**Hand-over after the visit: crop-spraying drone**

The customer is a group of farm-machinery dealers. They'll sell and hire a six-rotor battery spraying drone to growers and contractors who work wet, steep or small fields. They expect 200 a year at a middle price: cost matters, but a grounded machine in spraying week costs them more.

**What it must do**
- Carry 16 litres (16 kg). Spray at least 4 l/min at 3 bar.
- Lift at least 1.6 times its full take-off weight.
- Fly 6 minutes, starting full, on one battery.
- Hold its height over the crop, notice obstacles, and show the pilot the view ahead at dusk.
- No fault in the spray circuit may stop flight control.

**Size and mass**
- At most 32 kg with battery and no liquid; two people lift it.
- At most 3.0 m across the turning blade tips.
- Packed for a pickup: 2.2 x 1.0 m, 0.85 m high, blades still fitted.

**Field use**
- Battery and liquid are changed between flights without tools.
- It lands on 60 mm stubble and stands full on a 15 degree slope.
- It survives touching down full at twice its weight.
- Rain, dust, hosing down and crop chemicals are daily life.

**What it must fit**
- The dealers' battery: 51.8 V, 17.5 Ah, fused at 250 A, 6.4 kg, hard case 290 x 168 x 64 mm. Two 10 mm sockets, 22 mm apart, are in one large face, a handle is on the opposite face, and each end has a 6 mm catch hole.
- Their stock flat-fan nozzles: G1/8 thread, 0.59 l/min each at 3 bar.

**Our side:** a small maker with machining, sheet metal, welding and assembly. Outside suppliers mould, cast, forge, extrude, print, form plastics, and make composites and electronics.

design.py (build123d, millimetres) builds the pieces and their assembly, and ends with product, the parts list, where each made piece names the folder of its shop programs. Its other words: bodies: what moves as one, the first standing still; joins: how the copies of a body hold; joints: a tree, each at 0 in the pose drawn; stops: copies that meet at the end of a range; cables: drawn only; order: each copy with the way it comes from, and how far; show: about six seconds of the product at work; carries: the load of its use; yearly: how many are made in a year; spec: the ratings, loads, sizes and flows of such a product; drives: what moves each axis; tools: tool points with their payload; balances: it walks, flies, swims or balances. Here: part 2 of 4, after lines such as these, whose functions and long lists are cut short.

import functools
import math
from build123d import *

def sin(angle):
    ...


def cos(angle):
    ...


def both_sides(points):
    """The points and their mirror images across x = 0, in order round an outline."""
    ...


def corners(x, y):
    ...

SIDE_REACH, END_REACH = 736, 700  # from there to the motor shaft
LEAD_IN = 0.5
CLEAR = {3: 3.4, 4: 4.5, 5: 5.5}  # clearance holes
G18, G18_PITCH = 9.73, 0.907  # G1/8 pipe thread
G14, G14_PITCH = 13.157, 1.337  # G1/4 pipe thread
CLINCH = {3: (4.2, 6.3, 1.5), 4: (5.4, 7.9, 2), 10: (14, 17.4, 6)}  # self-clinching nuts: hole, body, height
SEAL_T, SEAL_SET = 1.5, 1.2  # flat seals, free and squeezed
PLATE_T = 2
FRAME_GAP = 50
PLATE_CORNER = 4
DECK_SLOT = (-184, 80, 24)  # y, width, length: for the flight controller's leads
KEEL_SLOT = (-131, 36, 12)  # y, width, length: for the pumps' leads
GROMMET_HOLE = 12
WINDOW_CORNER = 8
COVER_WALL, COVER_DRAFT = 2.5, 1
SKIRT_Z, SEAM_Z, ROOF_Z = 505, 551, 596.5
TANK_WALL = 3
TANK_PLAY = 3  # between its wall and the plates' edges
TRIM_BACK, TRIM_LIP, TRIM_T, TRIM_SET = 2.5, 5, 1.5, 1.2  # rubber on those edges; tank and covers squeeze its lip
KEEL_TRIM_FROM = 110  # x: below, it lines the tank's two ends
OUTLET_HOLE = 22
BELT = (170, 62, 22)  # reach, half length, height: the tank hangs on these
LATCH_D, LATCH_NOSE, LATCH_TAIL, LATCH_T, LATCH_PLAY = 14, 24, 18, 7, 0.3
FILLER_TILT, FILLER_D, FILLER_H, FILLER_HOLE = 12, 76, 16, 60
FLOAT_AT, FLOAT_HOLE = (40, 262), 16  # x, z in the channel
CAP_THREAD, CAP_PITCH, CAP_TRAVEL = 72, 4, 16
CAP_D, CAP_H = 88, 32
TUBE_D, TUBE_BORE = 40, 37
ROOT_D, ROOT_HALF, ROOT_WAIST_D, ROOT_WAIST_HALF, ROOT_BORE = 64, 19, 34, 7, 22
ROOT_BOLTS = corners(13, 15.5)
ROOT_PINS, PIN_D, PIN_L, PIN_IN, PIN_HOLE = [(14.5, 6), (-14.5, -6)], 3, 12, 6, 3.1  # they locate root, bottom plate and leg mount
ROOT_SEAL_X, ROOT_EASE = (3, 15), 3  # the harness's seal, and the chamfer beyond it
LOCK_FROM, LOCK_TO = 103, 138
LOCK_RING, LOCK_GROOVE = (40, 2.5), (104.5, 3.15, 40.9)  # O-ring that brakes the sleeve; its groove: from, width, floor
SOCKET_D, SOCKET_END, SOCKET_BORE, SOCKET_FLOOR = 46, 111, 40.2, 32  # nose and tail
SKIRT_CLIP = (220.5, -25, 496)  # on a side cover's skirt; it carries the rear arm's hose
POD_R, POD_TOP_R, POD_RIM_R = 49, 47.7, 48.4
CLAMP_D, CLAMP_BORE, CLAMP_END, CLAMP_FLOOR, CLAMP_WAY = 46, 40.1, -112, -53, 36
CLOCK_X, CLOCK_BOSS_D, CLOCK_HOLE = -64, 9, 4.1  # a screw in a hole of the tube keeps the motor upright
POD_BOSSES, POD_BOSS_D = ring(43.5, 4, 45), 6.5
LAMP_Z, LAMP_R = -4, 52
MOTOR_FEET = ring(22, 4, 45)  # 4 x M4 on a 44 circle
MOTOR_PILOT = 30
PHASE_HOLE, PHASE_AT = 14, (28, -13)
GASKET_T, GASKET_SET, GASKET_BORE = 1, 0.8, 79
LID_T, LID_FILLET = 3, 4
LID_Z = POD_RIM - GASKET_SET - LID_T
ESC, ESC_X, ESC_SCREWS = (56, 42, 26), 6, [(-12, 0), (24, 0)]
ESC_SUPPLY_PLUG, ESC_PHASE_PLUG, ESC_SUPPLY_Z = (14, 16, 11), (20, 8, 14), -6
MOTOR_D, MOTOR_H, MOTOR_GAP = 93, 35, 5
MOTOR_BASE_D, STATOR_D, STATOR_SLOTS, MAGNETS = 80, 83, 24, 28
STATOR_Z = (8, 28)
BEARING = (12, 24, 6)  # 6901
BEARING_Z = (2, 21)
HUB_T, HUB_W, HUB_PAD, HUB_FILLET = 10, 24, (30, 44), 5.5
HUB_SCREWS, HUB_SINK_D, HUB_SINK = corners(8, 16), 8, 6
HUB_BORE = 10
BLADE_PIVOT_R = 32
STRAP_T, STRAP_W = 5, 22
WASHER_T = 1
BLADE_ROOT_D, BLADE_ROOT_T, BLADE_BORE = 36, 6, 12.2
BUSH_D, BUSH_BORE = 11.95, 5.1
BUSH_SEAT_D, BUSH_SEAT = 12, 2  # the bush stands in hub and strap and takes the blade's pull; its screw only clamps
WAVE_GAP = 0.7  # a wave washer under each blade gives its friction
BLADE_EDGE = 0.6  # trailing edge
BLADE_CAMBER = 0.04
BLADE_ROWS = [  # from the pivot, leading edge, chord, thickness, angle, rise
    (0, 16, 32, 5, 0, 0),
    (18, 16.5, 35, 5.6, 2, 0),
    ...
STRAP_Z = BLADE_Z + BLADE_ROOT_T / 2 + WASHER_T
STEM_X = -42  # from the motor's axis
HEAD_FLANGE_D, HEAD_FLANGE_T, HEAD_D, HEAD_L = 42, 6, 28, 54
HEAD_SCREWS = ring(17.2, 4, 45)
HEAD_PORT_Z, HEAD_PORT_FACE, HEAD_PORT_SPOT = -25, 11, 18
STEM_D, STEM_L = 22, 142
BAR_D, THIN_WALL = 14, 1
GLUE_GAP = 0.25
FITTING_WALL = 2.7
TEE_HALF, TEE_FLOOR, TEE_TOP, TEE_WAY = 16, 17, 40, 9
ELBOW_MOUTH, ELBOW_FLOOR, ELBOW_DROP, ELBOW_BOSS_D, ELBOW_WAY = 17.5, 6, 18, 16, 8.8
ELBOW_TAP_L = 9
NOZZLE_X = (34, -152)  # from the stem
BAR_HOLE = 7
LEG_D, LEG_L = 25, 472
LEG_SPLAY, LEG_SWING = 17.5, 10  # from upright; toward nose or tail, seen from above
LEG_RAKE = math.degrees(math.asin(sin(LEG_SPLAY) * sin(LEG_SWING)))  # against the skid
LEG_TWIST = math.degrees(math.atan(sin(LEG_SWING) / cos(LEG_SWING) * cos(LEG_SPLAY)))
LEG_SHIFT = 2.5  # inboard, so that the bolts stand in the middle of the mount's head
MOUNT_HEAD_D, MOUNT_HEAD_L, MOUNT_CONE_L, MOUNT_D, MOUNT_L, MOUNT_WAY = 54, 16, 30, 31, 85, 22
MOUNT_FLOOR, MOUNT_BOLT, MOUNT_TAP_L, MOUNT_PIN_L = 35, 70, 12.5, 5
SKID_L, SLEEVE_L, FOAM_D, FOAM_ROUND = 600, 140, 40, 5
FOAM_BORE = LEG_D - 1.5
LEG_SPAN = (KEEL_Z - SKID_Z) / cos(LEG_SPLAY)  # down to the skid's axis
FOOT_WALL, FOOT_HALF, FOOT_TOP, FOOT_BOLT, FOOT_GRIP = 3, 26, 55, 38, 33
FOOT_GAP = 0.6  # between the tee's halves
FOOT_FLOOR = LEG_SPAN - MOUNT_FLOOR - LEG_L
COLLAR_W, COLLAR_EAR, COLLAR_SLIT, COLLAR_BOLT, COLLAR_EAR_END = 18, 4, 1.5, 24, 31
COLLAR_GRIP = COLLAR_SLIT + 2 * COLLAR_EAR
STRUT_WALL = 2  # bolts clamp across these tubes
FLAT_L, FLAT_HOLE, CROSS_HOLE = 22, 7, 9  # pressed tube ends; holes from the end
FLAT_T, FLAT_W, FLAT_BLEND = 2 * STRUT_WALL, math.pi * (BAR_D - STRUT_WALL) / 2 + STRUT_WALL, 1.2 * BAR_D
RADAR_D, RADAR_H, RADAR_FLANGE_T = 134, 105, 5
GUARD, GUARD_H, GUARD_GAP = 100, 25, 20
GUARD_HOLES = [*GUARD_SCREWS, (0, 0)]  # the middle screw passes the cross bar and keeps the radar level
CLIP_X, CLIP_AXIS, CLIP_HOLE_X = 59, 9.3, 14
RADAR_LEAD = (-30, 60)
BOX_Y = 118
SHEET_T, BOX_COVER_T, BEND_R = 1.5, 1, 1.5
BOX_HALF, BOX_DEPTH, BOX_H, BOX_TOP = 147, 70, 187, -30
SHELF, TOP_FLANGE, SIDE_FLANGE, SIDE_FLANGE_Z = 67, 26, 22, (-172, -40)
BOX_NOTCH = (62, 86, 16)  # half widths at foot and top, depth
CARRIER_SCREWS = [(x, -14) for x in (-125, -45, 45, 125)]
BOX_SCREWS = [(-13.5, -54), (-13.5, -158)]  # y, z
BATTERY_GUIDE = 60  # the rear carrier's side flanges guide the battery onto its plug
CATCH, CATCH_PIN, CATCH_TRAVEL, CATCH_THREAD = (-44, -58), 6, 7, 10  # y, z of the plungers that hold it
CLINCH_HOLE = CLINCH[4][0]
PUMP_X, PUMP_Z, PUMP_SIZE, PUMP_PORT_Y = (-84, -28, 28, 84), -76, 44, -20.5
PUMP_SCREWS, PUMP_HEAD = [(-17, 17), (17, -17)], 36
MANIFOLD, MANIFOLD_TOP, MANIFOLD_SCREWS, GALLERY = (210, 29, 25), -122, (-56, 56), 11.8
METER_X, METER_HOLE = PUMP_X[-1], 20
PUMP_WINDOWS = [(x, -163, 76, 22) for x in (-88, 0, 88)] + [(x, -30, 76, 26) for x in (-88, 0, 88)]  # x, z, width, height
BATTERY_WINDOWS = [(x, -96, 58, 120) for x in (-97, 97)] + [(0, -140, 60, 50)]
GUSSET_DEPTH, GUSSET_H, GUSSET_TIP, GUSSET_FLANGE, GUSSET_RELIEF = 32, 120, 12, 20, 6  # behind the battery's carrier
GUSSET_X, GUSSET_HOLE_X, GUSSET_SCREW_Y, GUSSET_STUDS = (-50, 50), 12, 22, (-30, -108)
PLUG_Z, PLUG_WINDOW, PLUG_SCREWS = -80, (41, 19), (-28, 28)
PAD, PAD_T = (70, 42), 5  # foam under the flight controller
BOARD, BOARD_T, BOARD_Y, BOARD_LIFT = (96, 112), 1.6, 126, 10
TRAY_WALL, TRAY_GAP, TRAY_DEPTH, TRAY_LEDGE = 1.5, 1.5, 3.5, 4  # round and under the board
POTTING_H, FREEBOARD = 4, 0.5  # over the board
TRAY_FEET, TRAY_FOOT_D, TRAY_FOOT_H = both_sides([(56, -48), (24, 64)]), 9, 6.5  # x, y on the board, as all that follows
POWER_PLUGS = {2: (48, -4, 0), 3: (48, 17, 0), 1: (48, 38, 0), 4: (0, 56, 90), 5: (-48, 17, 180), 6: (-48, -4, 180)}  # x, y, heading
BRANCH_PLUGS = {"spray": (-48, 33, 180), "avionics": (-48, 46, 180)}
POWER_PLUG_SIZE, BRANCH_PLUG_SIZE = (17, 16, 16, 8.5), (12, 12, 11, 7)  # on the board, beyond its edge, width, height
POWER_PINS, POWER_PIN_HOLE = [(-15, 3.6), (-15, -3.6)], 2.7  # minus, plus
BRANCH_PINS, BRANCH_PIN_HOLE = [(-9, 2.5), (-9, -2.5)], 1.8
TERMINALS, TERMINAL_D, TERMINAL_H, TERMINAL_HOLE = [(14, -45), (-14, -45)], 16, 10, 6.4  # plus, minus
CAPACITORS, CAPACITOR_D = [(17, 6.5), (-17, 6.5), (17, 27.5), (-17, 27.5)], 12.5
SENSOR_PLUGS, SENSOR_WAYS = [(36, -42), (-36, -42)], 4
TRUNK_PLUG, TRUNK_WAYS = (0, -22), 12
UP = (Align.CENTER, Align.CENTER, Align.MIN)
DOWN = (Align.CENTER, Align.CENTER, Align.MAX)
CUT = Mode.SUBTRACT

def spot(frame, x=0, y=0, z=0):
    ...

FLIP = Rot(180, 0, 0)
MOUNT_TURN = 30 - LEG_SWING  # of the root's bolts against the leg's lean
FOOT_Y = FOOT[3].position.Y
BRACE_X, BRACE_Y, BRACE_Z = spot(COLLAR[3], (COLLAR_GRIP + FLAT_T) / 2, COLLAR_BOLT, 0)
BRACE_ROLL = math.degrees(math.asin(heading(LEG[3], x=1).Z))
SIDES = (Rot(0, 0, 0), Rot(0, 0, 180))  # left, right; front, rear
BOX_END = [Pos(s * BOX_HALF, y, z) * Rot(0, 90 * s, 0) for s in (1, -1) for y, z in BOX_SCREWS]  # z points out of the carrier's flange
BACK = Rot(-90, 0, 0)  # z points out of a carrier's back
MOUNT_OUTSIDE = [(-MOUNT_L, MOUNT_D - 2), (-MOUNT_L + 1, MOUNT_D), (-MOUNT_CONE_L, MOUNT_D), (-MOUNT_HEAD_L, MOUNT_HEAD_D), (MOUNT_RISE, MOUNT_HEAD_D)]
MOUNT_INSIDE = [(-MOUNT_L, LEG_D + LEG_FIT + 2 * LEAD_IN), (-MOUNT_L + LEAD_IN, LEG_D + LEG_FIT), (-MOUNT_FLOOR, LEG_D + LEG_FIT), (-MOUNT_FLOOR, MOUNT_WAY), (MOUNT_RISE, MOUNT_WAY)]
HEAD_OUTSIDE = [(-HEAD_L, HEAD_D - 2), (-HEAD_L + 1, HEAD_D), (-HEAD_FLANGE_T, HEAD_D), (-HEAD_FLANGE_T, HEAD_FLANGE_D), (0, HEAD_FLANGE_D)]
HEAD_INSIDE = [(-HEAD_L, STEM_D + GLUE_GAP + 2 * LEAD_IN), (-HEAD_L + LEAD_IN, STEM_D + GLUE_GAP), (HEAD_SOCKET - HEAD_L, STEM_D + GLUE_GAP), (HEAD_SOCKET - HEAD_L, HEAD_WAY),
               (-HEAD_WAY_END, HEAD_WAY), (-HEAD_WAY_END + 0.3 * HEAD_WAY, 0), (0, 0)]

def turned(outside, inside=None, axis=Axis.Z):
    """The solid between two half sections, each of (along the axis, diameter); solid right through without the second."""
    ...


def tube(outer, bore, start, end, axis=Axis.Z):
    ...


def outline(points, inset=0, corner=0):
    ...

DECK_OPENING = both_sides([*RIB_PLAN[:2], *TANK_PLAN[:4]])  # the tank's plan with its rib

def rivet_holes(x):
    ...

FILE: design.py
def make_pod_gasket():
    with BuildPart() as gasket:
        with BuildSketch():
            Circle(POD_RIM_R)
            Circle(GASKET_BORE / 2, mode=CUT)
            with Locations(*POD_BOSSES):
                Circle(CLEAR[3] / 2, mode=CUT)
        extrude(amount=GASKET_T)
    return gasket.part


LID_TAPS = [(STEM_X + x, y) for x, y in HEAD_SCREWS]


def make_pod_lid():
    """It cools the motor controller, and its tongue takes a drop bar."""
    with BuildPart() as lid:
        with BuildSketch() as blank:
            with Locations(Rot(0, 0, 180)):
                Circle(POD_RIM_R)
            with Locations((STEM_X, 0)):
                Circle(HEAD_FLANGE_D / 2)
            fillet(blank.vertices(), LID_FILLET)
            with Locations(*POD_BOSSES, *ESC_SCREWS):
                Circle(CLEAR[3] / 2, mode=CUT)
            with Locations(*LID_TAPS):
                Circle(3 / 2, mode=CUT)
        extrude(amount=LID_T)
    return lid.part


# Propeller

def hub_outline():
    with BuildSketch() as plan:
        SlotCenterToCenter(2 * BLADE_PIVOT_R, HUB_W)
        RectangleRounded(*HUB_PAD, 4)
        fillet([v for v in plan.vertices() if abs(abs(v.X) - HUB_PAD[0] / 2) + abs(abs(v.Y) - HUB_W / 2) < 0.01], HUB_FILLET)
    return plan.sketch


def bush_seat():
    """It opens upward at z = 0, with a lead-in."""
    return turned([(-BUSH_SEAT, BUSH_SEAT_D), (-LEAD_IN, BUSH_SEAT_D), (0, BUSH_SEAT_D + 2 * LEAD_IN)])


BLADE_PIVOTS = both_sides([(BLADE_PIVOT_R, 0)])


def make_hub():
    with BuildPart() as hub:
        extrude(hub_outline(), amount=HUB_T)
        Hole(HUB_BORE / 2)
        with Locations(*((*p, HUB_T) for p in BLADE_PIVOTS)):
            Hole(5 / 2)
            add(bush_seat(), mode=CUT)
        with Locations(*((*p, HUB_T) for p in HUB_SCREWS)):
            CounterBoreHole(CLEAR[4] / 2, HUB_SINK_D / 2, HUB_SINK)
    return hub.part


def strap_outline():
    with BuildSketch() as plan:
        SlotCenterToCenter(2 * BLADE_PIVOT_R, STRAP_W)
        Circle(HUB_BORE / 2 + 0.1, mode=CUT)
        with Locations(*BLADE_PIVOTS):
            Circle(CLEAR[5] / 2, mode=CUT)
    return plan.sketch


def make_hub_strap():
    with BuildPart() as strap:
        extrude(strap_outline(), amount=STRAP_T)
        with Locations(*(Pos(*p) * FLIP for p in BLADE_PIVOTS)):
            add(bush_seat(), mode=CUT)
    return strap.part


BUSH_L = WAVE_GAP + BLADE_ROOT_T + 2 * (WASHER_T + BUSH_SEAT)
BUSH_OUTSIDE = [(0, BUSH_D), (BUSH_L - LEAD_IN, BUSH_D), (BUSH_L, BUSH_D - 2 * LEAD_IN)]


def make_blade_bush():
    return turned(BUSH_OUTSIDE, [(0, BUSH_BORE), (BUSH_L, BUSH_BORE)])


def blade_point(row, u, side):
    """On a section's back (1), face (-1) or mean line (0), u of the chord behind the leading edge."""
    x, lead, chord, thick, angle, rise = row
    shape = 10 * (0.2969 * math.sqrt(u) - 0.126 * u - 0.3516 * u**2 + 0.2843 * u**3 - 0.1036 * u**4)  # NACA four-digit thickness
    camber = BLADE_CAMBER * chord * min(x / BLADE_ROWS[3][0], 1) * 4 * u * (1 - u)
    along, up = lead - u * chord, camber + side * (thick * shape + BLADE_EDGE * u * u) / 2
    return Vector(x, along * cos(angle) - up * sin(angle), rise + along * sin(angle) + up * cos(angle))


def blade_section(row):
    steps = [k / 12 for k in range(13)]
    back, face = ([blade_point(row, t * t, side) for t in steps] for side in (1, -1))
    return Face(Wire([Edge.make_spline(back, parameters=steps), Edge.make_line(back[-1], face[-1]), Edge.make_spline(face[::-1], parameters=steps)]))


@functools.cache
def blade_body():
    with BuildPart() as blade:
        loft([blade_section(row) for row in BLADE_ROWS])
        add(turned([(-BLADE_ROOT_T / 2, BLADE_ROOT_D - 0.2), (0, BLADE_ROOT_D), (BLADE_ROOT_T / 2, BLADE_ROOT_D - 0.2)]))
    return blade.part


def make_anticlockwise_blade():
    with BuildPart() as blade:
        add(blade_body())
        Hole(BLADE_BORE / 2)
    return blade.part


def make_clockwise_blade():
    with BuildPart() as blade:
        add(make_anticlockwise_blade())
        mirror(about=Plane.XZ, mode=Mode.REPLACE)
    return blade.part


# Drop bars

def make_stem_head():
    with BuildPart() as head:
        add(turned(HEAD_OUTSIDE, HEAD_INSIDE))
        with Locations(*HEAD_SCREWS):
            Cylinder(CLEAR[3] / 2, HEAD_FLANGE_T, align=DOWN, mode=CUT)
        with Locations(Pos(-HEAD_PORT_FACE, 0, HEAD_PORT_Z) * Rot(0, -90, 0)):
            Cylinder(HEAD_PORT_SPOT / 2, HEAD_D, align=UP, mode=CUT)
            Cylinder(G18 / 2, HEAD_PORT_FACE, align=DOWN, mode=CUT)
    return head.part


def make_stem():
    return tube(STEM_D, STEM_D - 2 * THIN_WALL, 0, STEM_L)


BAR_ENDS = (NOZZLE_X[1] + ELBOW_FLOOR, NOZZLE_X[0] - ELBOW_FLOOR)
RUN_D, RUN_BORE = BAR_D + 2 * FITTING_WALL, BAR_D + GLUE_GAP


def make_spray_bar():
    with BuildPart() as bar:
        add(tube(BAR_D, BAR_D - 2 * THIN_WALL, *BAR_ENDS, Axis.X))
        Cylinder(BAR_HOLE / 2, BAR_D, align=UP, mode=CUT)
    return bar.part


def spray_tee_cores():
    """Its run and its branch."""
    socket = STEM_D + GLUE_GAP
    run = turned([(-TEE_HALF, RUN_BORE + 1.3), (LEAD_IN - TEE_HALF, RUN_BORE + 0.3), (0, RUN_BORE), (TEE_HALF - LEAD_IN, RUN_BORE + 0.3), (TEE_HALF, RUN_BORE + 1.3)], axis=Axis.X)
    branch = turned([(0, TEE_WAY), (RUN_D / 2 - 1, TEE_WAY + 0.5), (TEE_FLOOR, socket - 4), (TEE_FLOOR, socket), (TEE_TOP - LEAD_IN, socket + 0.4), (TEE_TOP, socket + 1.4)])
    return run, branch


def make_spray_tee():
    with BuildPart() as tee:
        add(turned([(-TEE_HALF, RUN_D), (TEE_HALF, RUN_D)], axis=Axis.X))
        add(turned([(0, TEE_WAY + 2 * FITTING_WALL), (RUN_D / 2 - 2, TEE_WAY + 2 * FITTING_WALL), (TEE_FLOOR - 1, STEM_D + 2 * FITTING_WALL), (TEE_TOP, STEM_D + 2 * FITTING_WALL)]))
        add(spray_tee_cores(), mode=CUT)
    return tee.part


def spray_elbow_core():
    return turned([(-RUN_D / 2 + FITTING_WALL, ELBOW_WAY - 2), (-ELBOW_WAY / 2, RUN_BORE - 3), (ELBOW_FLOOR, RUN_BORE - 2.5), (ELBOW_FLOOR, RUN_BORE),
                   (ELBOW_MOUTH - LEAD_IN, RUN_BORE + 0.2), (ELBOW_MOUTH, RUN_BORE + 1.2)], axis=Axis.X)


def spray_elbow_outside():
    with BuildPart() as body:
        add(turned([(-RUN_D / 2 - 0.4, 0), (-RUN_D / 2, RUN_D - 7), (-RUN_D / 2 + 3.5, RUN_D), (ELBOW_MOUTH, RUN_D)], axis=Axis.X))
        Cylinder(ELBOW_BOSS_D / 2, ELBOW_DROP, align=DOWN)
    return body.part


def make_spray_elbow():
    with BuildPart() as elbow:
        add(spray_elbow_outside())
        add(spray_elbow_core(), mode=CUT)
        Cylinder(ELBOW_WAY / 2, ELBOW_DROP, align=DOWN, mode=CUT)
        with Locations((0, 0, -ELBOW_DROP)):
            Cylinder(G18 / 2, ELBOW_TAP_L, align=UP, mode=CUT)
    return elbow.part


# Landing gear

MOUNT_FACE = Rot(0, LEG_SPLAY, 0) * Pos(LEG_SHIFT, 0, 0) * Rot(0, 0, MOUNT_TURN)  # under the root, square to its bolts


def make_left_leg_mount():
    with BuildPart() as mount:
        add(turned(MOUNT_OUTSIDE, MOUNT_INSIDE))
        split(bisect_by=Plane(MOUNT_FACE), keep=Keep.BOTTOM)
        with Locations(*(MOUNT_FACE * Pos(x, y) for x, y in ROOT_BOLTS)):
            Cylinder(5 / 2, MOUNT_TAP_L, align=DOWN, mode=CUT)
            Cylinder(4.2 / 2, MOUNT_TAP_L + 2, align=DOWN, mode=CUT)
        with Locations(*(MOUNT_FACE * Pos(x, y) for x, y in ROOT_PINS)):
            Cylinder(PIN_HOLE / 2, MOUNT_PIN_L, align=DOWN, mode=CUT)
        with Locations(Pos(0, 0, -MOUNT_BOLT) * Rot(0, 0, -LEG_TWIST) * Rot(0, 90, 0)):
            Cylinder(CLEAR[4] / 2, MOUNT_HEAD_D, mode=CUT)
    return mount.part


def make_right_leg_mount():
    with BuildPart() as mount:
        add(make_left_leg_mount())
        mirror(about=Plane.XZ, mode=Mode.REPLACE)
    return mount.part


LEG_HOLES = (-MOUNT_BOLT, FOOT_BOLT - LEG_SPAN)


def make_leg():
    with BuildPart() as leg:
        add(tube(LEG_D, LEG_D - 2 * THIN_WALL, -MOUNT_FLOOR - LEG_L, -MOUNT_FLOOR))
        with Locations(*(Pos(0, 0, z) * Rot(0, 90, 0) for z in LEG_HOLES)):
            Cylinder(CLEAR[4] / 2, 2 * LEG_D, mode=CUT)
    return leg.part


def make_skid():
    with BuildPart() as skid:
        add(tube(LEG_D, LEG_D - 2 * THIN_WALL, -SKID_L / 2, SKID_L / 2, Axis.Y))
        with Locations(*(Pos(0, way * FOOT_Y, 0) * Rot(0, 90, 0) for way in (1, -1))):
            Cylinder(CLEAR[4] / 2, 2 * LEG_D, mode=CUT)
    return skid.part


FOOT_BRANCH = Axis((0, 0, 0), (0, -sin(LEG_RAKE), cos(LEG_RAKE)))
FOOT_BOLTS = [Vector(0, 0, 0), FOOT_BRANCH.direction * FOOT_BOLT]
FOOT_D = LEG_D + 2 * FOOT_WALL


def make_left_tee_half():
    """Two halves are bolted together round a leg and its skid."""
    with BuildPart() as half:
        add(turned([(-FOOT_HALF, FOOT_D + 0.4), (FOOT_HALF, FOOT_D + 0.4)], axis=Axis.Y))
        add(turned([(0, FOOT_D), (FOOT_TOP, FOOT_D)], axis=FOOT_BRANCH))
        for p in FOOT_BOLTS:  # flat seats for head and nut
            add(turned([(0, 11), (FOOT_GRIP / 2, 9)], axis=Axis(p, (1, 0, 0))))
        add(turned([(-FOOT_HALF, LEG_D), (FOOT_HALF, LEG_D)], axis=Axis.Y), mode=CUT)
        add(turned([(0, LEG_D - 2), (FOOT_FLOOR, LEG_D - 2), (FOOT_FLOOR, LEG_D), (FOOT_TOP, LEG_D)], axis=FOOT_BRANCH), mode=CUT)
        with Locations(*(Pos(p) * Rot(0, 90, 0) for p in FOOT_BOLTS)):
            Cylinder(CLEAR[4] / 2, 2 * FOOT_D, mode=CUT)
        split(bisect_by=Plane.YZ.offset(FOOT_GAP / 2))
    return half.part


def make_right_tee_half():
    with BuildPart() as half:
        add(make_left_tee_half())
        mirror(about=Plane.YZ, mode=Mode.REPLACE)
    return half.part


def make_skid_sleeve():
    with BuildPart() as sleeve:
        add(tube(FOAM_D, FOAM_BORE, -SLEEVE_L / 2, SLEEVE_L / 2))
        fillet(sleeve.edges().filter_by(GeomType.CIRCLE).group_by(SortBy.RADIUS)[-1], FOAM_ROUND)
    return sleeve.part


def brace_collar_blank():
    """A split collar; its ears point to +y. The brace's flat end lies outside them, so the bolt can draw the slit shut."""
    with BuildPart() as collar:
        add(turned([(-COLLAR_W / 2, FOOT_D - 0.3), (0, FOOT_D), (COLLAR_W / 2, FOOT_D - 0.3)]))
        with BuildSketch() as ears:
            Rectangle(COLLAR_GRIP, COLLAR_EAR_END, align=(Align.CENTER, Align.MIN))
        extrude(ears.sketch, amount=COLLAR_W / 2, both=True, taper=0.6)
        add(turned([(-COLLAR_W / 2, LEG_D + 0.2), (0, LEG_D), (COLLAR_W / 2, LEG_D + 0.2)]), mode=CUT)
        with BuildSketch(Plane.XZ):
            add(outline(both_sides([(COLLAR_SLIT / 2 + 0.1, -COLLAR_W / 2), (COLLAR_SLIT / 2, 0), (COLLAR_SLIT / 2 + 0.1, COLLAR_W / 2)])))
        extrude(amount=-COLLAR_EAR_END, mode=CUT)
    return collar.part


def make_brace_collar():
    with BuildPart() as collar:
        add(brace_collar_blank())
        with Locations(Pos(0, COLLAR_BOLT, 0) * Rot(0, 90, 0)):
            Cylinder(CLEAR[4] / 2, FOOT_D, mode=CUT)
    return collar.part


def strut(span, overhang):
    """A tube along y with both ends pressed flat (thin along x), and a hole in each."""
    flat = span / 2 + overhang - FLAT_L
    with BuildPart() as body:
        add(tube(BAR_D, BAR_D - 2 * STRUT_WALL, 0, flat - FLAT_BLEND, Axis.Y))
        for inset, mode in ((0, Mode.ADD), (STRUT_WALL - 0.02, CUT)):
            for y, thick, wide in ((flat - FLAT_BLEND, BAR_D, BAR_D + 0.02), (flat, FLAT_T, FLAT_W)):
                with BuildSketch(Plane.XZ.offset(-y)):
                    SlotOverall(wide - 2 * inset, thick - 2 * inset, rotation=90)
            loft(ruled=True, mode=mode)
        with BuildSketch(Plane.XZ.offset(-flat)):
            SlotOverall(FLAT_W, FLAT_T, rotation=90)
        extrude(amount=-FLAT_L)
        with Locations(Pos(0, span / 2, 0) * Rot(0, 90, 0)):
            Cylinder(CLEAR[4] / 2, BAR_D, mode=CUT)
        mirror(about=Plane.XZ)
    return body.part


def make_side_brace():
    with BuildPart() as brace:
        add(strut(2 * BRACE_Y, FLAT_HOLE))
        with Locations(Rot(0, BRACE_ROLL, 0)):
            Cylinder(CLEAR[4] / 2, 2 * BAR_D, mode=CUT)
    return brace.part


def make_cross_bar():
    with BuildPart() as bar:
        add(strut(2 * BRACE_X, CROSS_HOLE))
        Cylinder(CLEAR[4] / 2, 2 * BAR_D, rotation=(0, 90, 0), mode=CUT)
    return bar.part


# Folded sheet

def folded(points, thickness):
    """The section of a strip whose outer face runs through the points, turning left at each bend."""
    with BuildSketch() as section:
        with BuildLine() as outer:
            FilletPolyline(*points, radius=BEND_R + thickness)
            offset(outer.wire(), amount=thickness, side=Side.LEFT)
        make_face()
    return section.sketch


GUARD_FLAT = GUARD - 2 * (BEND_R + SHEET_T)
GUARD_RELIEF = BEND_R + SHEET_T + 2


def make_radar_guard():
    """A tray on the radar's lid; the cross bar passes between its tabs."""
    half = GUARD / 2
    with BuildPart() as guard:
        for plane in (Plane.XZ, Plane.YZ):
            with BuildSketch(plane):
                add(folded([(-half, GUARD_H), (-half, 0), (half, 0), (half, GUARD_H)], SHEET_T))
            extrude(amount=GUARD_FLAT / 2 - 1, both=True)
        Box(GUARD_FLAT, GUARD_FLAT, SHEET_T, align=UP)
        with Locations(*both_sides([(half, 0, 0)])):
            Box(2 * GUARD_RELIEF, GUARD_GAP, 2 * GUARD_H + 2, mode=CUT)
        with Locations(*GUARD_HOLES):
            Hole(CLEAR[4] / 2)
    return guard.part


CARRIER_HALF = BOX_HALF - BEND_R - SHEET_T


def back_openings(windows, holes):
    """windows: (x, z, width, height); holes: (x, z, diameter)."""
    with BuildSketch() as openings:
        for x, z, width, height in windows:
            with Locations((x, z)):
                RectangleRounded(width, height, min(height / 5, 8))
        for x, z, d in holes:
            with Locations((x, z)):
                Circle(d / 2)
    return openings.sketch


def carrier(windows, holes, flange, flange_holes):
    """A back wall with a flange under the frame, a shelf and two side flanges. flange_holes: (y, z, diameter)."""
    low, high = SIDE_FLANGE_Z
    with BuildPart() as sheet:
        with BuildSketch(Plane.YZ):
            add(folded([(-SHELF, -BOX_H), (0, -BOX_H), (0, 0), (-TOP_FLANGE, 0)], SHEET_T))
        extrude(amount=CARRIER_HALF, both=True)
        with BuildSketch(Plane.XY.offset(low)):
            add(folded([(BOX_HALF, -flange), (BOX_HALF, 0), (-BOX_HALF, 0), (-BOX_HALF, -flange)], SHEET_T))
        extrude(amount=high - low)
        with BuildSketch(Plane.XZ):
            add(back_openings(windows, holes))
        extrude(amount=SHEET_T, mode=CUT)
        with Locations(*CARRIER_SCREWS):
            Cylinder(CLINCH_HOLE / 2, SHEET_T, align=DOWN, mode=CUT)
        for y, z, d in flange_holes:
            with Locations((0, y, z)):
                Cylinder(d / 2, 2 * BOX_HALF, rotation=(0, 90, 0), mode=CUT)
    return sheet.part


PUMP_SPOTS = [(x + u, PUMP_Z + v) for x in PUMP_X for u, v in PUMP_SCREWS]
MANIFOLD_SPOTS = [(x, MANIFOLD_TOP - MANIFOLD[2] / 2) for x in MANIFOLD_SCREWS]
STUD_SPOTS = [(x, z) for x in GUSSET_X for z in GUSSET_STUDS]
PUMP_HOLES = [(*p, CLINCH_HOLE) for p in PUMP_SPOTS] + [(*p, CLEAR[4]) for p in MANIFOLD_SPOTS]
BATTERY_HOLES = [(x, PLUG_Z, CLEAR[4]) for x in PLUG_SCREWS] + [(*p, 4) for p in STUD_SPOTS]
PLUG_OPENING = (0, PLUG_Z, *PLUG_WINDOW)
PUMP_FLANGE_HOLES, BATTERY_FLANGE_HOLES = [(*p, CLINCH_HOLE) for p in BOX_SCREWS], [(*CATCH, CLINCH[CATCH_THREAD][0])]
LEAD_SLOT_Y = KEEL_SLOT[0] + BOX_Y


def make_pump_carrier():
    with BuildPart() as sheet:
        add(carrier(PUMP_WINDOWS, PUMP_HOLES, SIDE_FLANGE, PUMP_FLANGE_HOLES))
        with Locations((METER_X, PUMP_PORT_Y, -BOX_H)):
            Cylinder(METER_HOLE / 2, SHEET_T, align=UP, mode=CUT)
        with BuildSketch():
            with Locations((0, LEAD_SLOT_Y)):
                SlotOverall(*KEEL_SLOT[1:])
        extrude(amount=-SHEET_T, mode=CUT)
    return sheet.part


def make_battery_carrier():
    return carrier([*BATTERY_WINDOWS, PLUG_OPENING], BATTERY_HOLES, BATTERY_GUIDE, BATTERY_FLANGE_HOLES)


def gusset_web(back, top):
    """Its outline in y and z, out to the places given for the two flanges."""
    relief = GUSSET_RELIEF
    return outline([(back, -relief), (back, -GUSSET_H), (GUSSET_TIP, -GUSSET_H), (GUSSET_DEPTH, -GUSSET_TIP), (GUSSET_DEPTH, top), (relief, top), (relief, -relief)])


def make_gusset():
    """It keeps the battery's carrier square to the frame"""
    bend = BEND_R + SHEET_T
    with BuildPart() as gusset:
        with BuildSketch(Plane.YZ):
            add(gusset_web(bend, -bend))
        extrude(amount=SHEET_T)
        with BuildSketch(Plane.XZ.offset(-GUSSET_DEPTH)):
            add(folded([(GUSSET_FLANGE, 0), (0, 0), (0, -GUSSET_RELIEF)], SHEET_T))
        extrude(amount=GUSSET_DEPTH - GUSSET_RELIEF)
        with BuildSketch(Plane.XY.offset(-GUSSET_H)):
            add(folded([(0, GUSSET_RELIEF), (0, 0), (GUSSET_FLANGE, 0)], SHEET_T))
        extrude(amount=GUSSET_H - GUSSET_RELIEF)
        with Locations((GUSSET_HOLE_X, GUSSET_SCREW_Y, 0)):
            Cylinder(CLINCH_HOLE / 2, SHEET_T, align=DOWN, mode=CUT)
        with Locations(*(Pos(GUSSET_HOLE_X, 0, z) * BACK for z in GUSSET_STUDS)):
            Cylinder(CLEAR[4] / 2, SHEET_T, align=UP, mode=CUT)
    return gusset.part


def make_box_cover():
    half = BOX_HALF + BOX_COVER_T
    foot, top, depth = BOX_NOTCH
    with BuildPart() as sheet:
        with BuildSketch(Plane.XY.offset(-BOX_H)):
            add(folded([(-half, 0), (-half, -BOX_DEPTH), (half, -BOX_DEPTH), (half, 0)], BOX_COVER_T))
        extrude(amount=BOX_H + BOX_TOP)
        with BuildSketch(Plane.XZ):
            add(outline(both_sides([(foot, BOX_TOP - depth), (top, BOX_TOP)])))
        extrude(amount=BOX_DEPTH, mode=CUT)
        with Locations(*BOX_END):
            Cylinder(CLEAR[4] / 2, BOX_COVER_T, align=UP, mode=CUT)
    return sheet.part


# Hidden in the boxes and the frame

MANIFOLD_BACK = -PUMP_PORT_Y - SHEET_T  # from the gallery
MANIFOLD_TAP_L, PLUG_TAP_L = 10, 14


def make_manifold():
    """One gallery along x feeds the four pumps from the flow meter"""
    length, depth, height = MANIFOLD
    with BuildPart() as block:
        with Locations((0, MANIFOLD_BACK - depth / 2, 0)):
            Box(length, depth, height)
        Cylinder(GALLERY / 2, length, rotation=(0, 90, 0), mode=CUT)
        with Locations(*(side * Pos(length / 2, 0, 0) * Rot(0, 90, 0) for side in SIDES)):
            Cylinder(G14 / 2, PLUG_TAP_L, align=DOWN, mode=CUT)
        with Locations(*((x, 0, 0) for x in PUMP_X)):
            Cylinder(G18 / 2, height, align=UP, mode=CUT)
        with Locations((METER_X, 0, 0)):
            Cylinder(G18 / 2, height, align=DOWN, mode=CUT)
        with Locations(*(Pos(x, MANIFOLD_BACK, 0) * BACK for x in MANIFOLD_SCREWS)):
            Cylinder(4 / 2, MANIFOLD_TAP_L, align=DOWN, mode=CUT)
            Cylinder(3.3 / 2, MANIFOLD_TAP_L + 1.5, align=DOWN, mode=CUT)
    return block.part


def make_pad():
    with BuildPart() as pad:
        with BuildSketch():
            RectangleRounded(*PAD, 4)
        extrude(amount=PAD_T)
    return pad.part


def on_board(plug, points):
    """Where points of a plug lie on the board."""
    x, y, turn = plug
    return [tuple(spot(Pos(x, y) * Rot(0, 0, turn), *p))[:2] for p in points]


def make_distribution_board():
    with BuildPart() as board:
        with BuildSketch():
            Rectangle(*BOARD)
            with Locations(*TERMINALS):
                Circle(TERMINAL_HOLE / 2, mode=CUT)
            for plugs, pins, hole in ((POWER_PLUGS, POWER_PINS, POWER_PIN_HOLE), (BRANCH_PLUGS, BRANCH_PINS, BRANCH_PIN_HOLE)):
                with Locations(*(pin for plug in plugs.values() for pin in on_board(plug, pins))):
                    Circle(hole / 2, mode=CUT)
        extrude(amount=BOARD_T)
    return board.part


TRAY_ROOM = [side + 2 * TRAY_GAP for side in BOARD]
TRAY_FLOOR = -BOARD_T - TRAY_DEPTH  # from the board's top


def edge_plugs(play):
    """The room of the plugs that lie over the board's edges."""
    with BuildPart() as room:
        for plugs, (back, out, width, height) in ((POWER_PLUGS, POWER_PLUG_SIZE), (BRANCH_PLUGS, BRANCH_PLUG_SIZE)):
            with Locations(*(Pos(x, y) * Rot(0, 0, turn) * Pos(-back, 0) for x, y, turn in plugs.values())):
                Box(back + out, width + 2 * play, height, align=(Align.MIN, Align.CENTER, Align.MIN))
    return room.part


def make_board_tray():
    """The board lies on its four ledges and is potted in it; z = 0 is the board's top"""
    under = -BOARD_T - BOARD_LIFT
    with BuildPart() as tray:
        with BuildSketch(Plane.XY.offset(TRAY_FLOOR - TRAY_WALL)):
            RectangleRounded(*(side + 2 * TRAY_WALL for side in TRAY_ROOM), 2 * TRAY_WALL)
        extrude(amount=POTTING_H + FREEBOARD - TRAY_FLOOR + TRAY_WALL)
        with BuildSketch(Plane.XY.offset(under)):
            for x, y in TRAY_FEET:
                SlotCenterPoint((0.95 * x, 0.95 * y), (x, y), TRAY_FOOT_D)
            with Locations(*TRAY_FEET):
                Circle(CLEAR[3] / 2, mode=CUT)
        extrude(amount=TRAY_FOOT_H)
        with BuildSketch(Plane.XY.offset(TRAY_FLOOR)):
            Rectangle(*TRAY_ROOM)
        extrude(amount=POTTING_H + FREEBOARD - TRAY_FLOOR, mode=CUT)
        with Locations(*((x, y, TRAY_FLOOR) for x, y in corners(*((side - TRAY_GAP - TRAY_LEDGE) / 2 for side in TRAY_ROOM)))):
            Box(TRAY_GAP + TRAY_LEDGE, TRAY_GAP + TRAY_LEDGE, -TRAY_FLOOR, align=UP)
        Box(*(side + 0.5 for side in BOARD), BOARD_T, align=DOWN, mode=CUT)
        add(edge_plugs(0.2), mode=CUT)
    return tray.part


def make_potting():
    """It buries every pad, track and small part of the board"""
    with BuildPart() as resin:
        with Locations((0, 0, TRAY_FLOOR)):
            Box(*TRAY_ROOM, POTTING_H - TRAY_FLOOR, align=UP)
        Box(*BOARD, BOARD_T, align=DOWN, mode=CUT)
        add([make_board_tray(), edge_plugs(0)], mode=CUT)
        with Locations(*TERMINALS):
            add(turned(TERMINAL_OUTSIDE), mode=CUT)
        with Locations(*CAPACITORS):
            Cylinder(CAPACITOR_D / 2, POTTING_H, align=UP, mode=CUT)
        for spots, ways in ((SENSOR_PLUGS, SENSOR_WAYS), ([TRUNK_PLUG], TRUNK_WAYS)):
            with Locations(*spots):
                add(make_signal_connector(ways), mode=CUT)
    return resin.part


# Bought parts

def make_screw(d, length):
    """ISO 4762."""
    head = {3: 5.5, 4: 7, 5: 8.5, 6: 10}[d]
    with BuildPart() as screw:
        add(turned([(-length, 0.76 * d), (0.12 * d - length, d), (0, d), (0, head), (0.9 * d, head), (d, 0.9 * head)]))
        with BuildSketch(Plane.XY.offset(d)):
            RegularPolygon({3: 2.5, 4: 3, 5: 4, 6: 5}[d] / 2, 6, major_radius=False)
        extrude(amount=-0.55 * d, mode=CUT)
    return screw.part

def make_button_screw(d, length):
    """ISO 7380."""
    with BuildPart() as screw:
        add(turned([(-length, 0.76 * d), (0.12 * d - length, d), (0, d), (0, 1.9 * d), (0.08 * d, 1.9 * d), (0.22 * d, 1.72 * d), (0.55 * d, 0.8 * d)]))
        with BuildSketch(Plane.XY.offset(0.55 * d)):
            RegularPolygon({3: 2, 4: 2.5, 5: 3}[d] / 2, 6, major_radius=False)
        extrude(amount=-0.33 * d, mode=CUT)
    return screw.part


def make_lock_nut(d):
    """ISO 10511."""
    flats, hexagon, height = {4: (7, 3.2, 5), 5: (8, 4.7, 6.2), 6: (10, 5.2, 7)}[d]
    with BuildPart() as nut:
        with BuildSketch():
            RegularPolygon(flats / 2, 6, major_radius=False)
        extrude(amount=hexagon)
        add(turned([(hexagon, 0.94 * flats), (height, 0.8 * flats)]))
        Hole(d / 2)
    return nut.part


def make_clinch_nut(d):
    shank, body, height = CLINCH[d]
    return turned([(-0.9, shank), (0, shank), (0, body), (height, body)], [(-0.9, d), (height, d)])


def make_gusset_stud():
    """Self-clinching, M4 x 10."""
    return turned([(0, 4), (9.5, 4), (10, 3.1)])


def make_root_pin():
    """ISO 8745; its grooved half is above z = 0."""
    return turned([(PIN_IN - PIN_L, PIN_D - 2 * LEAD_IN), (PIN_IN - PIN_L + LEAD_IN, PIN_D), (PIN_IN - LEAD_IN, PIN_D), (PIN_IN, PIN_D - 2 * LEAD_IN)])


def make_rivet(grip):
    """A blind rivet, 4 mm, as it is set; its head lies on z = 0."""
    return turned([(-grip - 4, 4.3), (-grip - 1.6, 5.8), (-grip - 0.15, 4), (0, 4), (0, 8), (0.5, 8), (1.3, 3)])


def make_lock_ring():
    """As it is stretched into its groove."""
    cord = LOCK_RING[1]
    with BuildPart() as o_ring:
        Torus((LOCK_GROOVE[2] + cord) / 2, cord / 2)
    return o_ring.part


def make_root_seal():
    """Split, so that it goes round the harness; it keeps spray from running into the frame"""
    start, end = ROOT_SEAL_X
    return turned([(start, ROOT_BORE - 1), (start + 2, ROOT_BORE + 1.4), (end, ROOT_BORE + 1.4)], [(start, HARNESS_D), (end, HARNESS_D)], Axis.X)


LATCH_Z = TRIM_SET + BELT[2] + LATCH_PLAY  # the lever's underside, over the deck


def make_latch_post():
    top = LATCH_Z + LATCH_T + 0.1
    with BuildPart() as post:
        add(turned([(-5, 3.1), (-4.5, 4), (0, 4), (0, LATCH_D), (LATCH_Z, LATCH_D), (LATCH_Z, 7), (top, 7), (top, 11), (top + 1, 10)]))
        with BuildSketch(Plane.XY.offset(top + 1)):
            RegularPolygon(3 / 2, 6, major_radius=False)
        extrude(amount=-3, mode=CUT)
    return post.part


def make_latch_lever():
    """Shut, its nose points to -x; it clicks in at each quarter turn"""
    with BuildPart() as lever:
        with BuildSketch(Plane.XY.offset(LATCH_Z)):
            with Locations(((LATCH_TAIL - LATCH_NOSE) / 2, 0)):
                SlotOverall(LATCH_NOSE + LATCH_TAIL, LATCH_D)
            Circle(7.1 / 2, mode=CUT)
        extrude(amount=LATCH_T)
        chamfer([edge for face in lever.faces().filter_by(Plane.XY) for edge in face.outer_wire().edges()], 1)
    return lever.part


def make_plunger_body():
    """Its hexagon seats on z = 0."""
    with BuildPart() as body:
        add(turned([(-CATCH_TRAVEL, CATCH_THREAD - 1.2), (0.6 - CATCH_TRAVEL, CATCH_THREAD), (0, CATCH_THREAD)]))
        with BuildSketch():
            RegularPolygon(14 / 2, 6, major_radius=False)
        extrude(amount=6)
        Hole(CATCH_PIN / 2 + 0.03)
    return body.part


def make_plunger_pin():
    """With its knob; drawn back and turned, it stays back."""
    tip = -2 * CATCH_TRAVEL
    return turned([(tip, CATCH_PIN - 1), (tip + LEAD_IN, CATCH_PIN), (6, CATCH_PIN), (6, 16), (12, 16), (15, 25), (18, 25), (20, 20)])


def make_standoff():
    with BuildPart() as post:
        Cylinder(0.59 * 5.5, FRAME_GAP, align=UP)
        chamfer(post.edges().filter_by(GeomType.CIRCLE), 0.08 * 5.5)
        with BuildSketch():
            RegularPolygon(5.5 / 2, 6, major_radius=False, rotation=30)
        extrude(amount=FRAME_GAP, mode=Mode.INTERSECT)
        with Locations((0, 0, 4), (0, 0, FRAME_GAP - 4)):
            Cylinder(3 / 2, 8, mode=CUT)
    return post.part


def make_radar_washer():
    """ISO 7089, M4."""
    return tube(9, 4.3, 0, 0.8)


def make_blade_washer():
    return tube(24, 13, 0, WASHER_T)


def make_wave_washer():
    """DIN 137, M12, drawn flat."""
    return tube(24, 13, 0, 0.5)


def edge_trim(opening, panel, lip=2, back=1.2, thick=1.2):
    """A rubber channel round an opening, in a panel whose top is z = 0; opening(grown) gives its outline"""
    with BuildPart() as trim:
        for grown, top, bottom, mode in ((lip, thick, 0, Mode.ADD), (0, 0, -panel, Mode.ADD), (lip, -panel, -panel - thick, Mode.ADD), (-back, thick, -panel - thick, CUT)):
            with BuildSketch(Plane.XY.offset(bottom)):
                add(opening(grown))
            extrude(amount=top - bottom, mode=mode)
    return trim.part


def slot_trim(width, length, corner, panel):
    def opening(grown):
        return outline(corners(width / 2, length / 2), -grown, corner + grown)

    return edge_trim(opening, panel)


def make_deck_trim():
    return slot_trim(*DECK_SLOT[1:], WINDOW_CORNER, PLATE_T)


def make_keel_trim():
    return slot_trim(*KEEL_SLOT[1:], KEEL_SLOT[2] / 2 - 0.1, PLATE_T + SHEET_T)


def make_upper_tank_trim():
    def opening(grown):
        return outline(DECK_OPENING, -TANK_PLAY - grown, PLATE_CORNER + grown)

    return edge_trim(opening, PLATE_T, TRIM_LIP, TRIM_BACK, TRIM_T)


def make_lower_tank_trim():
    with BuildPart() as trim:
        add(make_upper_tank_trim())
        split(bisect_by=Plane.YZ.offset(KEEL_TRIM_FROM))
    return trim.part


def make_grommet():
    return turned([(-4, 14.5), (-3.2, 16), (-2, 16), (-2, GROMMET_HOLE), (0, GROMMET_HOLE), (0, 16), (1.2, 16), (2, 14.5)], [(-4, 8), (2, 8)])


def make_arm_tube(length, rivets):
    """The holes for its rivets and for the pod's screw are drilled in one jig."""
    with BuildPart() as arm:
        add(tube(TUBE_D, TUBE_BORE, 0, length, Axis.X))
        add(rivet_holes(rivets), mode=CUT)
        with Locations((length + CLOCK_X - CLAMP_FLOOR, 0)):
            Cylinder(CLOCK_HOLE / 2, TUBE_D, align=UP, mode=CUT)
    return arm.part


SIDE_TUBE_L = SIDE_REACH + CLAMP_FLOOR - LOCK_TO
END_TUBE_L = END_REACH + CLAMP_FLOOR - SOCKET_FLOOR
HARNESS_D, HOSE_D, SUPPLY_HOSE_D, PICK_UP_D = 10, 8, 12, 10
HOSE_Z = -(TUBE_D + HOSE_D) / 2 - 1  # under the arm
HOSE_INSERT = 16  # into a push-in port


def make_hose_tie():
    with BuildPart() as tie:
        with BuildSketch(Plane.YZ):
            for inset, mode in ((-1.3, Mode.ADD), (0, CUT)):
                Circle(TUBE_D / 2 - inset, mode=mode)
                with Locations((0, HOSE_Z + HOSE_D / 2)):
                    SlotCenterToCenter(HOSE_D, HOSE_D + 0.4 - 2 * inset, rotation=90, mode=mode)
        extrude(amount=4.8 / 2, both=True)
        with Locations((0, 0, HOSE_Z - HOSE_D / 2 - 0.8)):
            Box(7.9, 8, 5.6, align=DOWN)
    return tie.part


def make_skirt_clip():
    """The hose runs along y through its eye, and its jaws grip the skirt above."""
    rim, thick = SKIRT_Z - SKIRT_CLIP[2], 1.2
    with BuildPart() as clip:
        with BuildSketch(Plane.XZ):
            Circle(HOSE_D / 2 + thick)
            Rectangle(COVER_WALL + 2 * thick, rim + 8, align=(Align.CENTER, Align.MIN))
            Circle(HOSE_D / 2 + 0.1, mode=CUT)
            with Locations((0, rim)):
                Rectangle(COVER_WALL - 0.2, 8, align=(Align.CENTER, Align.MIN), mode=CUT)
        extrude(amount=8, both=True)
    return clip.part


def make_motor_base():
    bore, outer, width = BEARING
    low, high = BEARING_Z
    with BuildPart() as base:
        add(turned([(-2, MOTOR_PILOT - 0.1), (0, MOTOR_PILOT - 0.1), (0, MOTOR_BASE_D), (MOTOR_GAP - 1, MOTOR_BASE_D), (MOTOR_GAP - 1, 54), (STATOR_Z[0], 54),
                    (STATOR_Z[0], 30), (high + width, 30)],
                   [(-2, outer), (low + width, outer), (low + width, outer - 3), (high, outer - 3), (high, outer), (high + width, outer)]))
        with Locations(*MOTOR_FEET):
            Cylinder(4 / 2, STATOR_Z[0], align=UP, mode=CUT)
    return base.part


def make_motor_stator():
    low, high = STATOR_Z
    with BuildPart() as stator:
        with BuildSketch(Plane.XY.offset(low)):
            Circle(30)
            with PolarLocations(21, 6, 30):
                Circle(4, mode=CUT)
            Circle(30 / 2, mode=CUT)
            with PolarLocations(STATOR_D / 2 - 6.2, STATOR_SLOTS):  # wound teeth
                Rectangle(12, 6.6)
        extrude(amount=high - low)
    return stator.part


def make_motor_bell():
    bore, outer, width = BEARING
    low, high = BEARING_Z
    top = STRAP_Z + STRAP_T
    with BuildPart() as bell:
        add(turned([(MOTOR_GAP, MOTOR_D), (MOTOR_H - 2, MOTOR_D), (MOTOR_H, MOTOR_D - 4)],
                   [(MOTOR_GAP, MOTOR_D - 4), (MOTOR_H - 3, MOTOR_D - 4), (MOTOR_H - 3, 48), (MOTOR_H - 6.5, 44), (MOTOR_H - 6.5, 0), (MOTOR_H, 0)]))
        add(turned([(0, bore + 3), (low, bore + 3), (low, bore), (high + width, bore), (high + width, bore + 3), (MOTOR_H, bore + 3), (MOTOR_H, HUB_BORE - 0.04),
                    (top - LEAD_IN, HUB_BORE - 0.04), (top, HUB_BORE - 1)]))
        with BuildSketch(Plane.XY.offset(STATOR_Z[0])):
            with PolarLocations(STATOR_D / 2 + 1.9, MAGNETS):
                Rectangle(2.8, 8)
        extrude(amount=STATOR_Z[1] - STATOR_Z[0])
        with Locations(*((*p, MOTOR_H) for p in HUB_SCREWS)):
            Cylinder(4 / 2, 6.5, align=DOWN, mode=CUT)
    return bell.part


def make_bearing():
    bore, outer, width = BEARING
    rings = [(0, bore), (0, bore + 3.5), (0.4, bore + 3.5), (0.4, outer - 3.5), (0, outer - 3.5), (0, outer)]
    return turned([*rings, *((width - z, d) for z, d in reversed(rings))], [(0, bore)])


def case(size, corner=3):
    """A module's case, standing on z = 0."""
    with BuildPart() as body:
        with BuildSketch():
            RectangleRounded(*size[:2], corner)
        extrude(amount=size[2])
        chamfer(body.faces().sort_by(Axis.Z)[-1].edges(), 1)
    return body.part


def make_motor_controller():
    with BuildPart() as esc:
        add(Pos(ESC_X, 0, 0) * case(ESC))
        with Locations((ESC_X + ESC[0] / 2, 0, LAMP_Z - LID_Z - LID_T)):  # position lamp
            Box(6, 24, 7)
        with Locations((ESC_X - ESC[0] / 2, 0, ESC_SUPPLY_Z - LID_Z - LID_T)):  # keyed sockets with their plugs: harness, motor
            Box(*ESC_SUPPLY_PLUG, align=(Align.MAX, Align.CENTER, Align.CENTER))
        with Locations((ESC_X, -PHASE_AT[1], ESC[2])):
            Box(*ESC_PHASE_PLUG, align=(Align.MIN, Align.CENTER, Align.MIN))
        with Locations(*ESC_SCREWS):
            Cylinder(3 / 2, 6, align=UP, mode=CUT)
    return esc.part


FITTING_H, FITTING_INSERT = 21, 18.5


def make_push_in_fitting():
    with BuildPart() as fitting:
        add(turned([(-6, G18 - 1.1), (-5.45, G18), (0, G18), (0, 13.8), (17.9, 13.8), (18.5, 12.6), (18.5, 9.9), (19.6, 9.9), (19.6, 12), (FITTING_H, 12)]))
        with BuildSketch():
            RegularPolygon(14 / 2, 6, major_radius=False)
        extrude(amount=5)
        add(turned([(-6, 6), (FITTING_H - FITTING_INSERT, 6), (FITTING_H - FITTING_INSERT, HOSE_D + 0.2), (FITTING_H, HOSE_D + 0.2)]), mode=CUT)
    return fitting.part


NOZZLE_BODY_L, NOZZLE_L = 27, 54


def make_nozzle_body():
    """Its anti-drip valve points to -x."""
    with BuildPart() as body:
        add(turned([(-NOZZLE_BODY_L - 10, 14), (-NOZZLE_BODY_L, 14), (-NOZZLE_BODY_L, 17), (-NOZZLE_BODY_L + 3, 17), (-NOZZLE_BODY_L + 3, 14), (-5, 14), (-5, 16), (0, 16),
                    (0, G18), (6.5, G18), (7, G18 - 1)]))
        add(turned([(-36, 17), (-34, 21), (-19, 21), (-19, 16), (-15, 11), (0, 11)], axis=Axis((0, 0, -13), (1, 0, 0))))
        with BuildSketch(Plane.YZ.offset(-33)):
            with Locations((0, -13)):
                with PolarLocations(10.5, 8):
                    Circle(1.2)
        extrude(amount=14)
        Hole(5 / 2)
    return body.part


def make_nozzle_cap():
    with BuildPart() as cap:
        add(turned([(-NOZZLE_L, 9), (3 - NOZZLE_L, 11), (3 - NOZZLE_L, 16), (-NOZZLE_BODY_L - 12, 20), (-NOZZLE_BODY_L - 11, 22), (-NOZZLE_BODY_L - 1, 22), (-NOZZLE_BODY_L, 20)],
                   [(-NOZZLE_L, 2), (4 - NOZZLE_L, 2), (6 - NOZZLE_L, 5), (-NOZZLE_BODY_L - 10, 5), (-NOZZLE_BODY_L - 10, 14), (-NOZZLE_BODY_L, 14)]))
        with Locations(*((0, way * 10, -NOZZLE_BODY_L - 10) for way in (1, -1))):  # wings
            Box(3, 5, 16)
    return cap.part


def make_skid_plug():
    bore, deep = LEG_D - 2 * THIN_WALL, 13
    with BuildPart() as plug:
        Cylinder(LEG_D / 2, 4, align=UP)
        fillet(plug.edges().sort_by(Axis.Z)[-1], 1.6)
        Cylinder(bore / 2 - 1.2, deep, align=DOWN)
        with Locations(*((0, 0, -deep * k / 4.6) for k in range(1, 5))):  # ribs, as the tube squeezes them
            Cylinder(bore / 2, 0.9, align=UP)
        Cylinder(bore / 2 - 2.8, deep, align=DOWN, mode=CUT)
        with Locations((0, 0, 4)):  # the dimple in its face
            Cylinder(7 / 2, 2, align=DOWN, mode=CUT)
    return plug.part


CLIP_W, CLIP_T, CLIP_LINER, CLIP_END, CLIP_GRIP = 12, 0.8, 1.5, 20, 1.8


def make_clip_band():
    """The bar runs along y; the screw stands at +x."""
    loop, bend, upper = CLIP_AXIS - CLIP_T / 2, 1.5 + CLIP_T / 2, CLIP_GRIP - CLIP_T / 2
    fall = math.degrees(math.asin((CLIP_AXIS - upper - bend) / (loop + bend)))
    knee = (loop + bend) * cos(fall)
    with BuildPart() as band:
        with BuildLine(Plane.XZ) as path:
            Line((CLIP_END, CLIP_T / 2), (0, CLIP_T / 2))
            CenterArc((0, CLIP_AXIS), loop, -90, -270 - fall)
            CenterArc((knee, upper + bend), bend, 180 - fall, 90 + fall)
            Line((knee, upper), (CLIP_END, upper))
        with BuildSketch(Plane(origin=(CLIP_END, 0, CLIP_T / 2), x_dir=(0, 1, 0), z_dir=(-1, 0, 0))):
            Rectangle(CLIP_W, CLIP_T)
        sweep(path=path.line)
        with Locations((CLIP_HOLE_X, 0)):
            Cylinder(5.3 / 2, 10, mode=CUT)
        fillet(band.edges().filter_by(Axis.Z).group_by(Axis.X)[-1], 0.4 * CLIP_W)
    return band.part


def make_clip_liner():
    with BuildPart() as liner:
        with BuildSketch(Plane.YZ) as channel:  # it grips the band's edges
            with Locations((0, CLIP_LINER / 2)):
                Rectangle(14.4, 2 * CLIP_T + CLIP_LINER)
            with Locations((0, CLIP_T / 2)):
                Rectangle(CLIP_W + 0.1, CLIP_T + 0.1, mode=CUT)
            with Locations((0, -0.5)):
                Rectangle(CLIP_W - 4, 1.2, mode=CUT)
        extrude(amount=6.48)
        revolve(channel.sketch, axis=Axis((0, 0, CLIP_AXIS), (0, 1, 0)), revolution_arc=292)
        split(bisect_by=Plane.XY)
    return liner.part


CLIP_SPOTS = [(CLIP_X, CLIP_HOLE_X), (-CLIP_X, -CLIP_HOLE_X)]


def make_radar():
    seam = 33 - RADAR_H
    with BuildPart() as radar:
        add(turned([(-RADAR_H, RADAR_D - 4), (seam, RADAR_D - 1), (seam, RADAR_D - 3), (seam + 1, RADAR_D - 3), (seam + 1, RADAR_D - 0.5), (-RADAR_FLANGE_T, RADAR_D - 0.5)]))
        fillet(radar.edges().sort_by(Axis.Z)[0], 8)
        with Locations((0, 0, 6 - RADAR_H)):
            with PolarLocations(RADAR_D / 2 - 2, 6, 40):  # ribs
                Box(4, 3, 27, align=UP)
        with BuildSketch():
            RectangleRounded(RADAR_D, RADAR_D, 8)
        extrude(amount=-RADAR_FLANGE_T)
        with Locations(*((*p, -RADAR_FLANGE_T) for p in corners(RADAR_D / 2 - 8, RADAR_D / 2 - 8))):
            Cylinder(4, 6, align=DOWN)
        with Locations(RADAR_LEAD):
            Cylinder(5, 10, align=UP)
        for spots, d in ((GUARD_HOLES, 4), (CLIP_SPOTS, 5)):
            with Locations(*spots):
                Cylinder(d / 2, 10, align=DOWN, mode=CUT)
    return radar.part


NECK_FLANGE, NECK_H = 4, 4 + CAP_TRAVEL + 4


def make_filler_neck():
    return turned([(-5, FILLER_HOLE - 0.4), (0, FILLER_HOLE - 0.4), (0, FILLER_D), (NECK_FLANGE, FILLER_D), (NECK_FLANGE, CAP_THREAD - 5), (NECK_FLANGE + 3, CAP_THREAD),
                   (NECK_H - 2, CAP_THREAD), (NECK_H, CAP_THREAD - 4)],
                  [(-5, 54), (NECK_H - 6, 54), (NECK_H - 6, 62), (NECK_H, 62)])


def make_filler_screen():
    """A mesh basket"""
    return turned([(-45, 44), (NECK_H - 6, 53), (NECK_H - 6, 61), (NECK_H - 4, 61)], [(-45, 0), (-44, 0), (-44, 42), (NECK_H - 4, 51)])


def make_filler_cap():
    low = NECK_FLANGE + 1
    with BuildPart() as cap:
        add(turned([(low, CAP_D), (low + CAP_H - 3, CAP_D - 1), (low + CAP_H, CAP_D - 7)],
                   [(low, CAP_THREAD), (NECK_H, CAP_THREAD), (NECK_H, 60), (low + CAP_H - 3, 60), (low + CAP_H - 3, 2), (low + CAP_H, 2)]))
        with Locations((0, 0, low)):
            with PolarLocations(CAP_D / 2, 6):
                Box(6, 5, CAP_H - 4, align=UP)
    return cap.part


G34, G34_PITCH = 26.44, 1.814  # G3/4 pipe thread
OUTLET_AXIS, OUTLET_PORT, VALVE_FLANGE, VALVE_H, VALVE_IN = 38, 32, 2, 11, 10


def make_outlet_valve():
    """Welded to the tank. It is shut until the outlet's probe opens it, and a hose inside draws from the floor"""
    return turned([(-VALVE_IN, 16), (-5, 16), (-5, OUTLET_HOLE - 0.4), (0, OUTLET_HOLE - 0.4), (0, 32), (VALVE_FLANGE, 32), (VALVE_FLANGE, G34), (VALVE_H - 1, G34), (VALVE_H, G34 - 2)],
                  [(-VALVE_IN, PICK_UP_D + 0.2), (0, PICK_UP_D + 0.2), (0, 9), (2, 9), (2, 12), (VALVE_H, 12)])


def make_outlet():
    """An elbow with a hand nut. Unscrewed, it leaves the tank shut and free to lift out."""
    seat = VALVE_H + SEAL_SET
    with BuildPart() as outlet:
        add(turned([(VALVE_FLANGE + 1, 38), (20, 38), (24, 33), (24, 22), (OUTLET_AXIS + 8, 22), (OUTLET_AXIS + 11, 16)]))
        add(turned([(0, 18), (OUTLET_PORT - 2, 18), (OUTLET_PORT, 16)], axis=Axis((0, 0, OUTLET_AXIS), (1, 0, 0))))
        add(tube(G34, 11.6, VALVE_FLANGE, seat), mode=CUT)
        add(turned([(0, 9), (OUTLET_AXIS + 5, 9)]), mode=CUT)
        add(turned([(0, 9), (OUTLET_PORT - HOSE_INSERT, 9), (OUTLET_PORT - HOSE_INSERT, SUPPLY_HOSE_D + 0.2), (OUTLET_PORT, SUPPLY_HOSE_D + 0.2)],
                   axis=Axis((0, 0, OUTLET_AXIS), (1, 0, 0))), mode=CUT)
    return outlet.part


def make_outlet_seal():
    return tube(24, 13, VALVE_H, VALVE_H + SEAL_T)


FLOAT_OUT = 14


def make_float_switch():
    """It tells that the tank is empty"""
    return turned([(-55, 12), (-53, 15), (-12, 15), (-12, 10), (2, 10), (2, 21), (7, 21), (7, 10), (FLOAT_OUT, 10)])


def make_float_seal():
    """Drawn up, it bulges behind the tank's wall"""
    return turned([(-8, 14), (-TANK_WALL - 1, FLOAT_HOLE + 2), (-TANK_WALL, FLOAT_HOLE + 2), (-TANK_WALL, FLOAT_HOLE + 1), (0, FLOAT_HOLE + 1), (0, 23), (2, 23)], [(-8, 10), (2, 10)])


PUMP_PORT = PUMP_SIZE / 2 + 10


def make_pump():
    """It draws through the stem below and delivers upward through a push-in port"""
    port_y = PUMP_PORT_Y + SHEET_T
    stem_end = MANIFOLD_TOP + FITTING_H - FITTING_INSERT - PUMP_Z
    with BuildPart() as pump:
        with BuildSketch(Plane.XZ):
            RectangleRounded(PUMP_SIZE, PUMP_SIZE, 6)
            with Locations(*PUMP_SCREWS):
                Circle(CLEAR[4] / 2, mode=CUT)
        extrude(amount=PUMP_HEAD)
        add(turned([(-65, 36), (-63, 40), (-PUMP_HEAD, 40)], axis=Axis.Y))
        add(Pos(0, port_y, 0) * turned([(stem_end, HOSE_D), (0, HOSE_D), (0, 13), (PUMP_PORT, 13)]))
        with Locations((0, port_y, PUMP_PORT)):
            CounterBoreHole(5 / 2, HOSE_D / 2 + 0.1, HOSE_INSERT)
    return pump.part


METER_L = 54


def make_flow_meter():
    with BuildPart() as meter:
        add(turned([(-METER_L, 16), (2 - METER_L, 18), (-35, 18), (-35, 28), (-4, 28), (-4, 16), (0, 16), (0, G18), (7.5, G18), (8, G18 - 1)]))
        with Locations((0, -20, -20)):
            Box(22, 18, 24)
        with Locations(Pos(0, 0, -METER_L) * FLIP):
            CounterBoreHole(7 / 2, SUPPLY_HOSE_D / 2 + 0.1, HOSE_INSERT)
    return meter.part


def make_sealing_ring():
    return tube(18, 13.3, 0, SEAL_T)


def make_port_seal():
    """For G1/8."""
    return tube(15, 9.9, 0, SEAL_T)


def make_port_plug():
    """DIN 908, G1/4."""
    with BuildPart() as plug:
        add(turned([(-12, G14 - 1.6), (-11.2, G14), (0, G14), (0, 18), (3, 18)]))
        with BuildSketch(Plane.XY.offset(3)):
            RegularPolygon(6 / 2, 6, major_radius=False)
        extrude(amount=-7, mode=CUT)
    return plug.part


PLUG_PINS, PLUG_PIN_D, PLUG_PIN_L, PLUG_FLANGE, PLUG_BACK = (11, -11), 10, 14, 3, 16
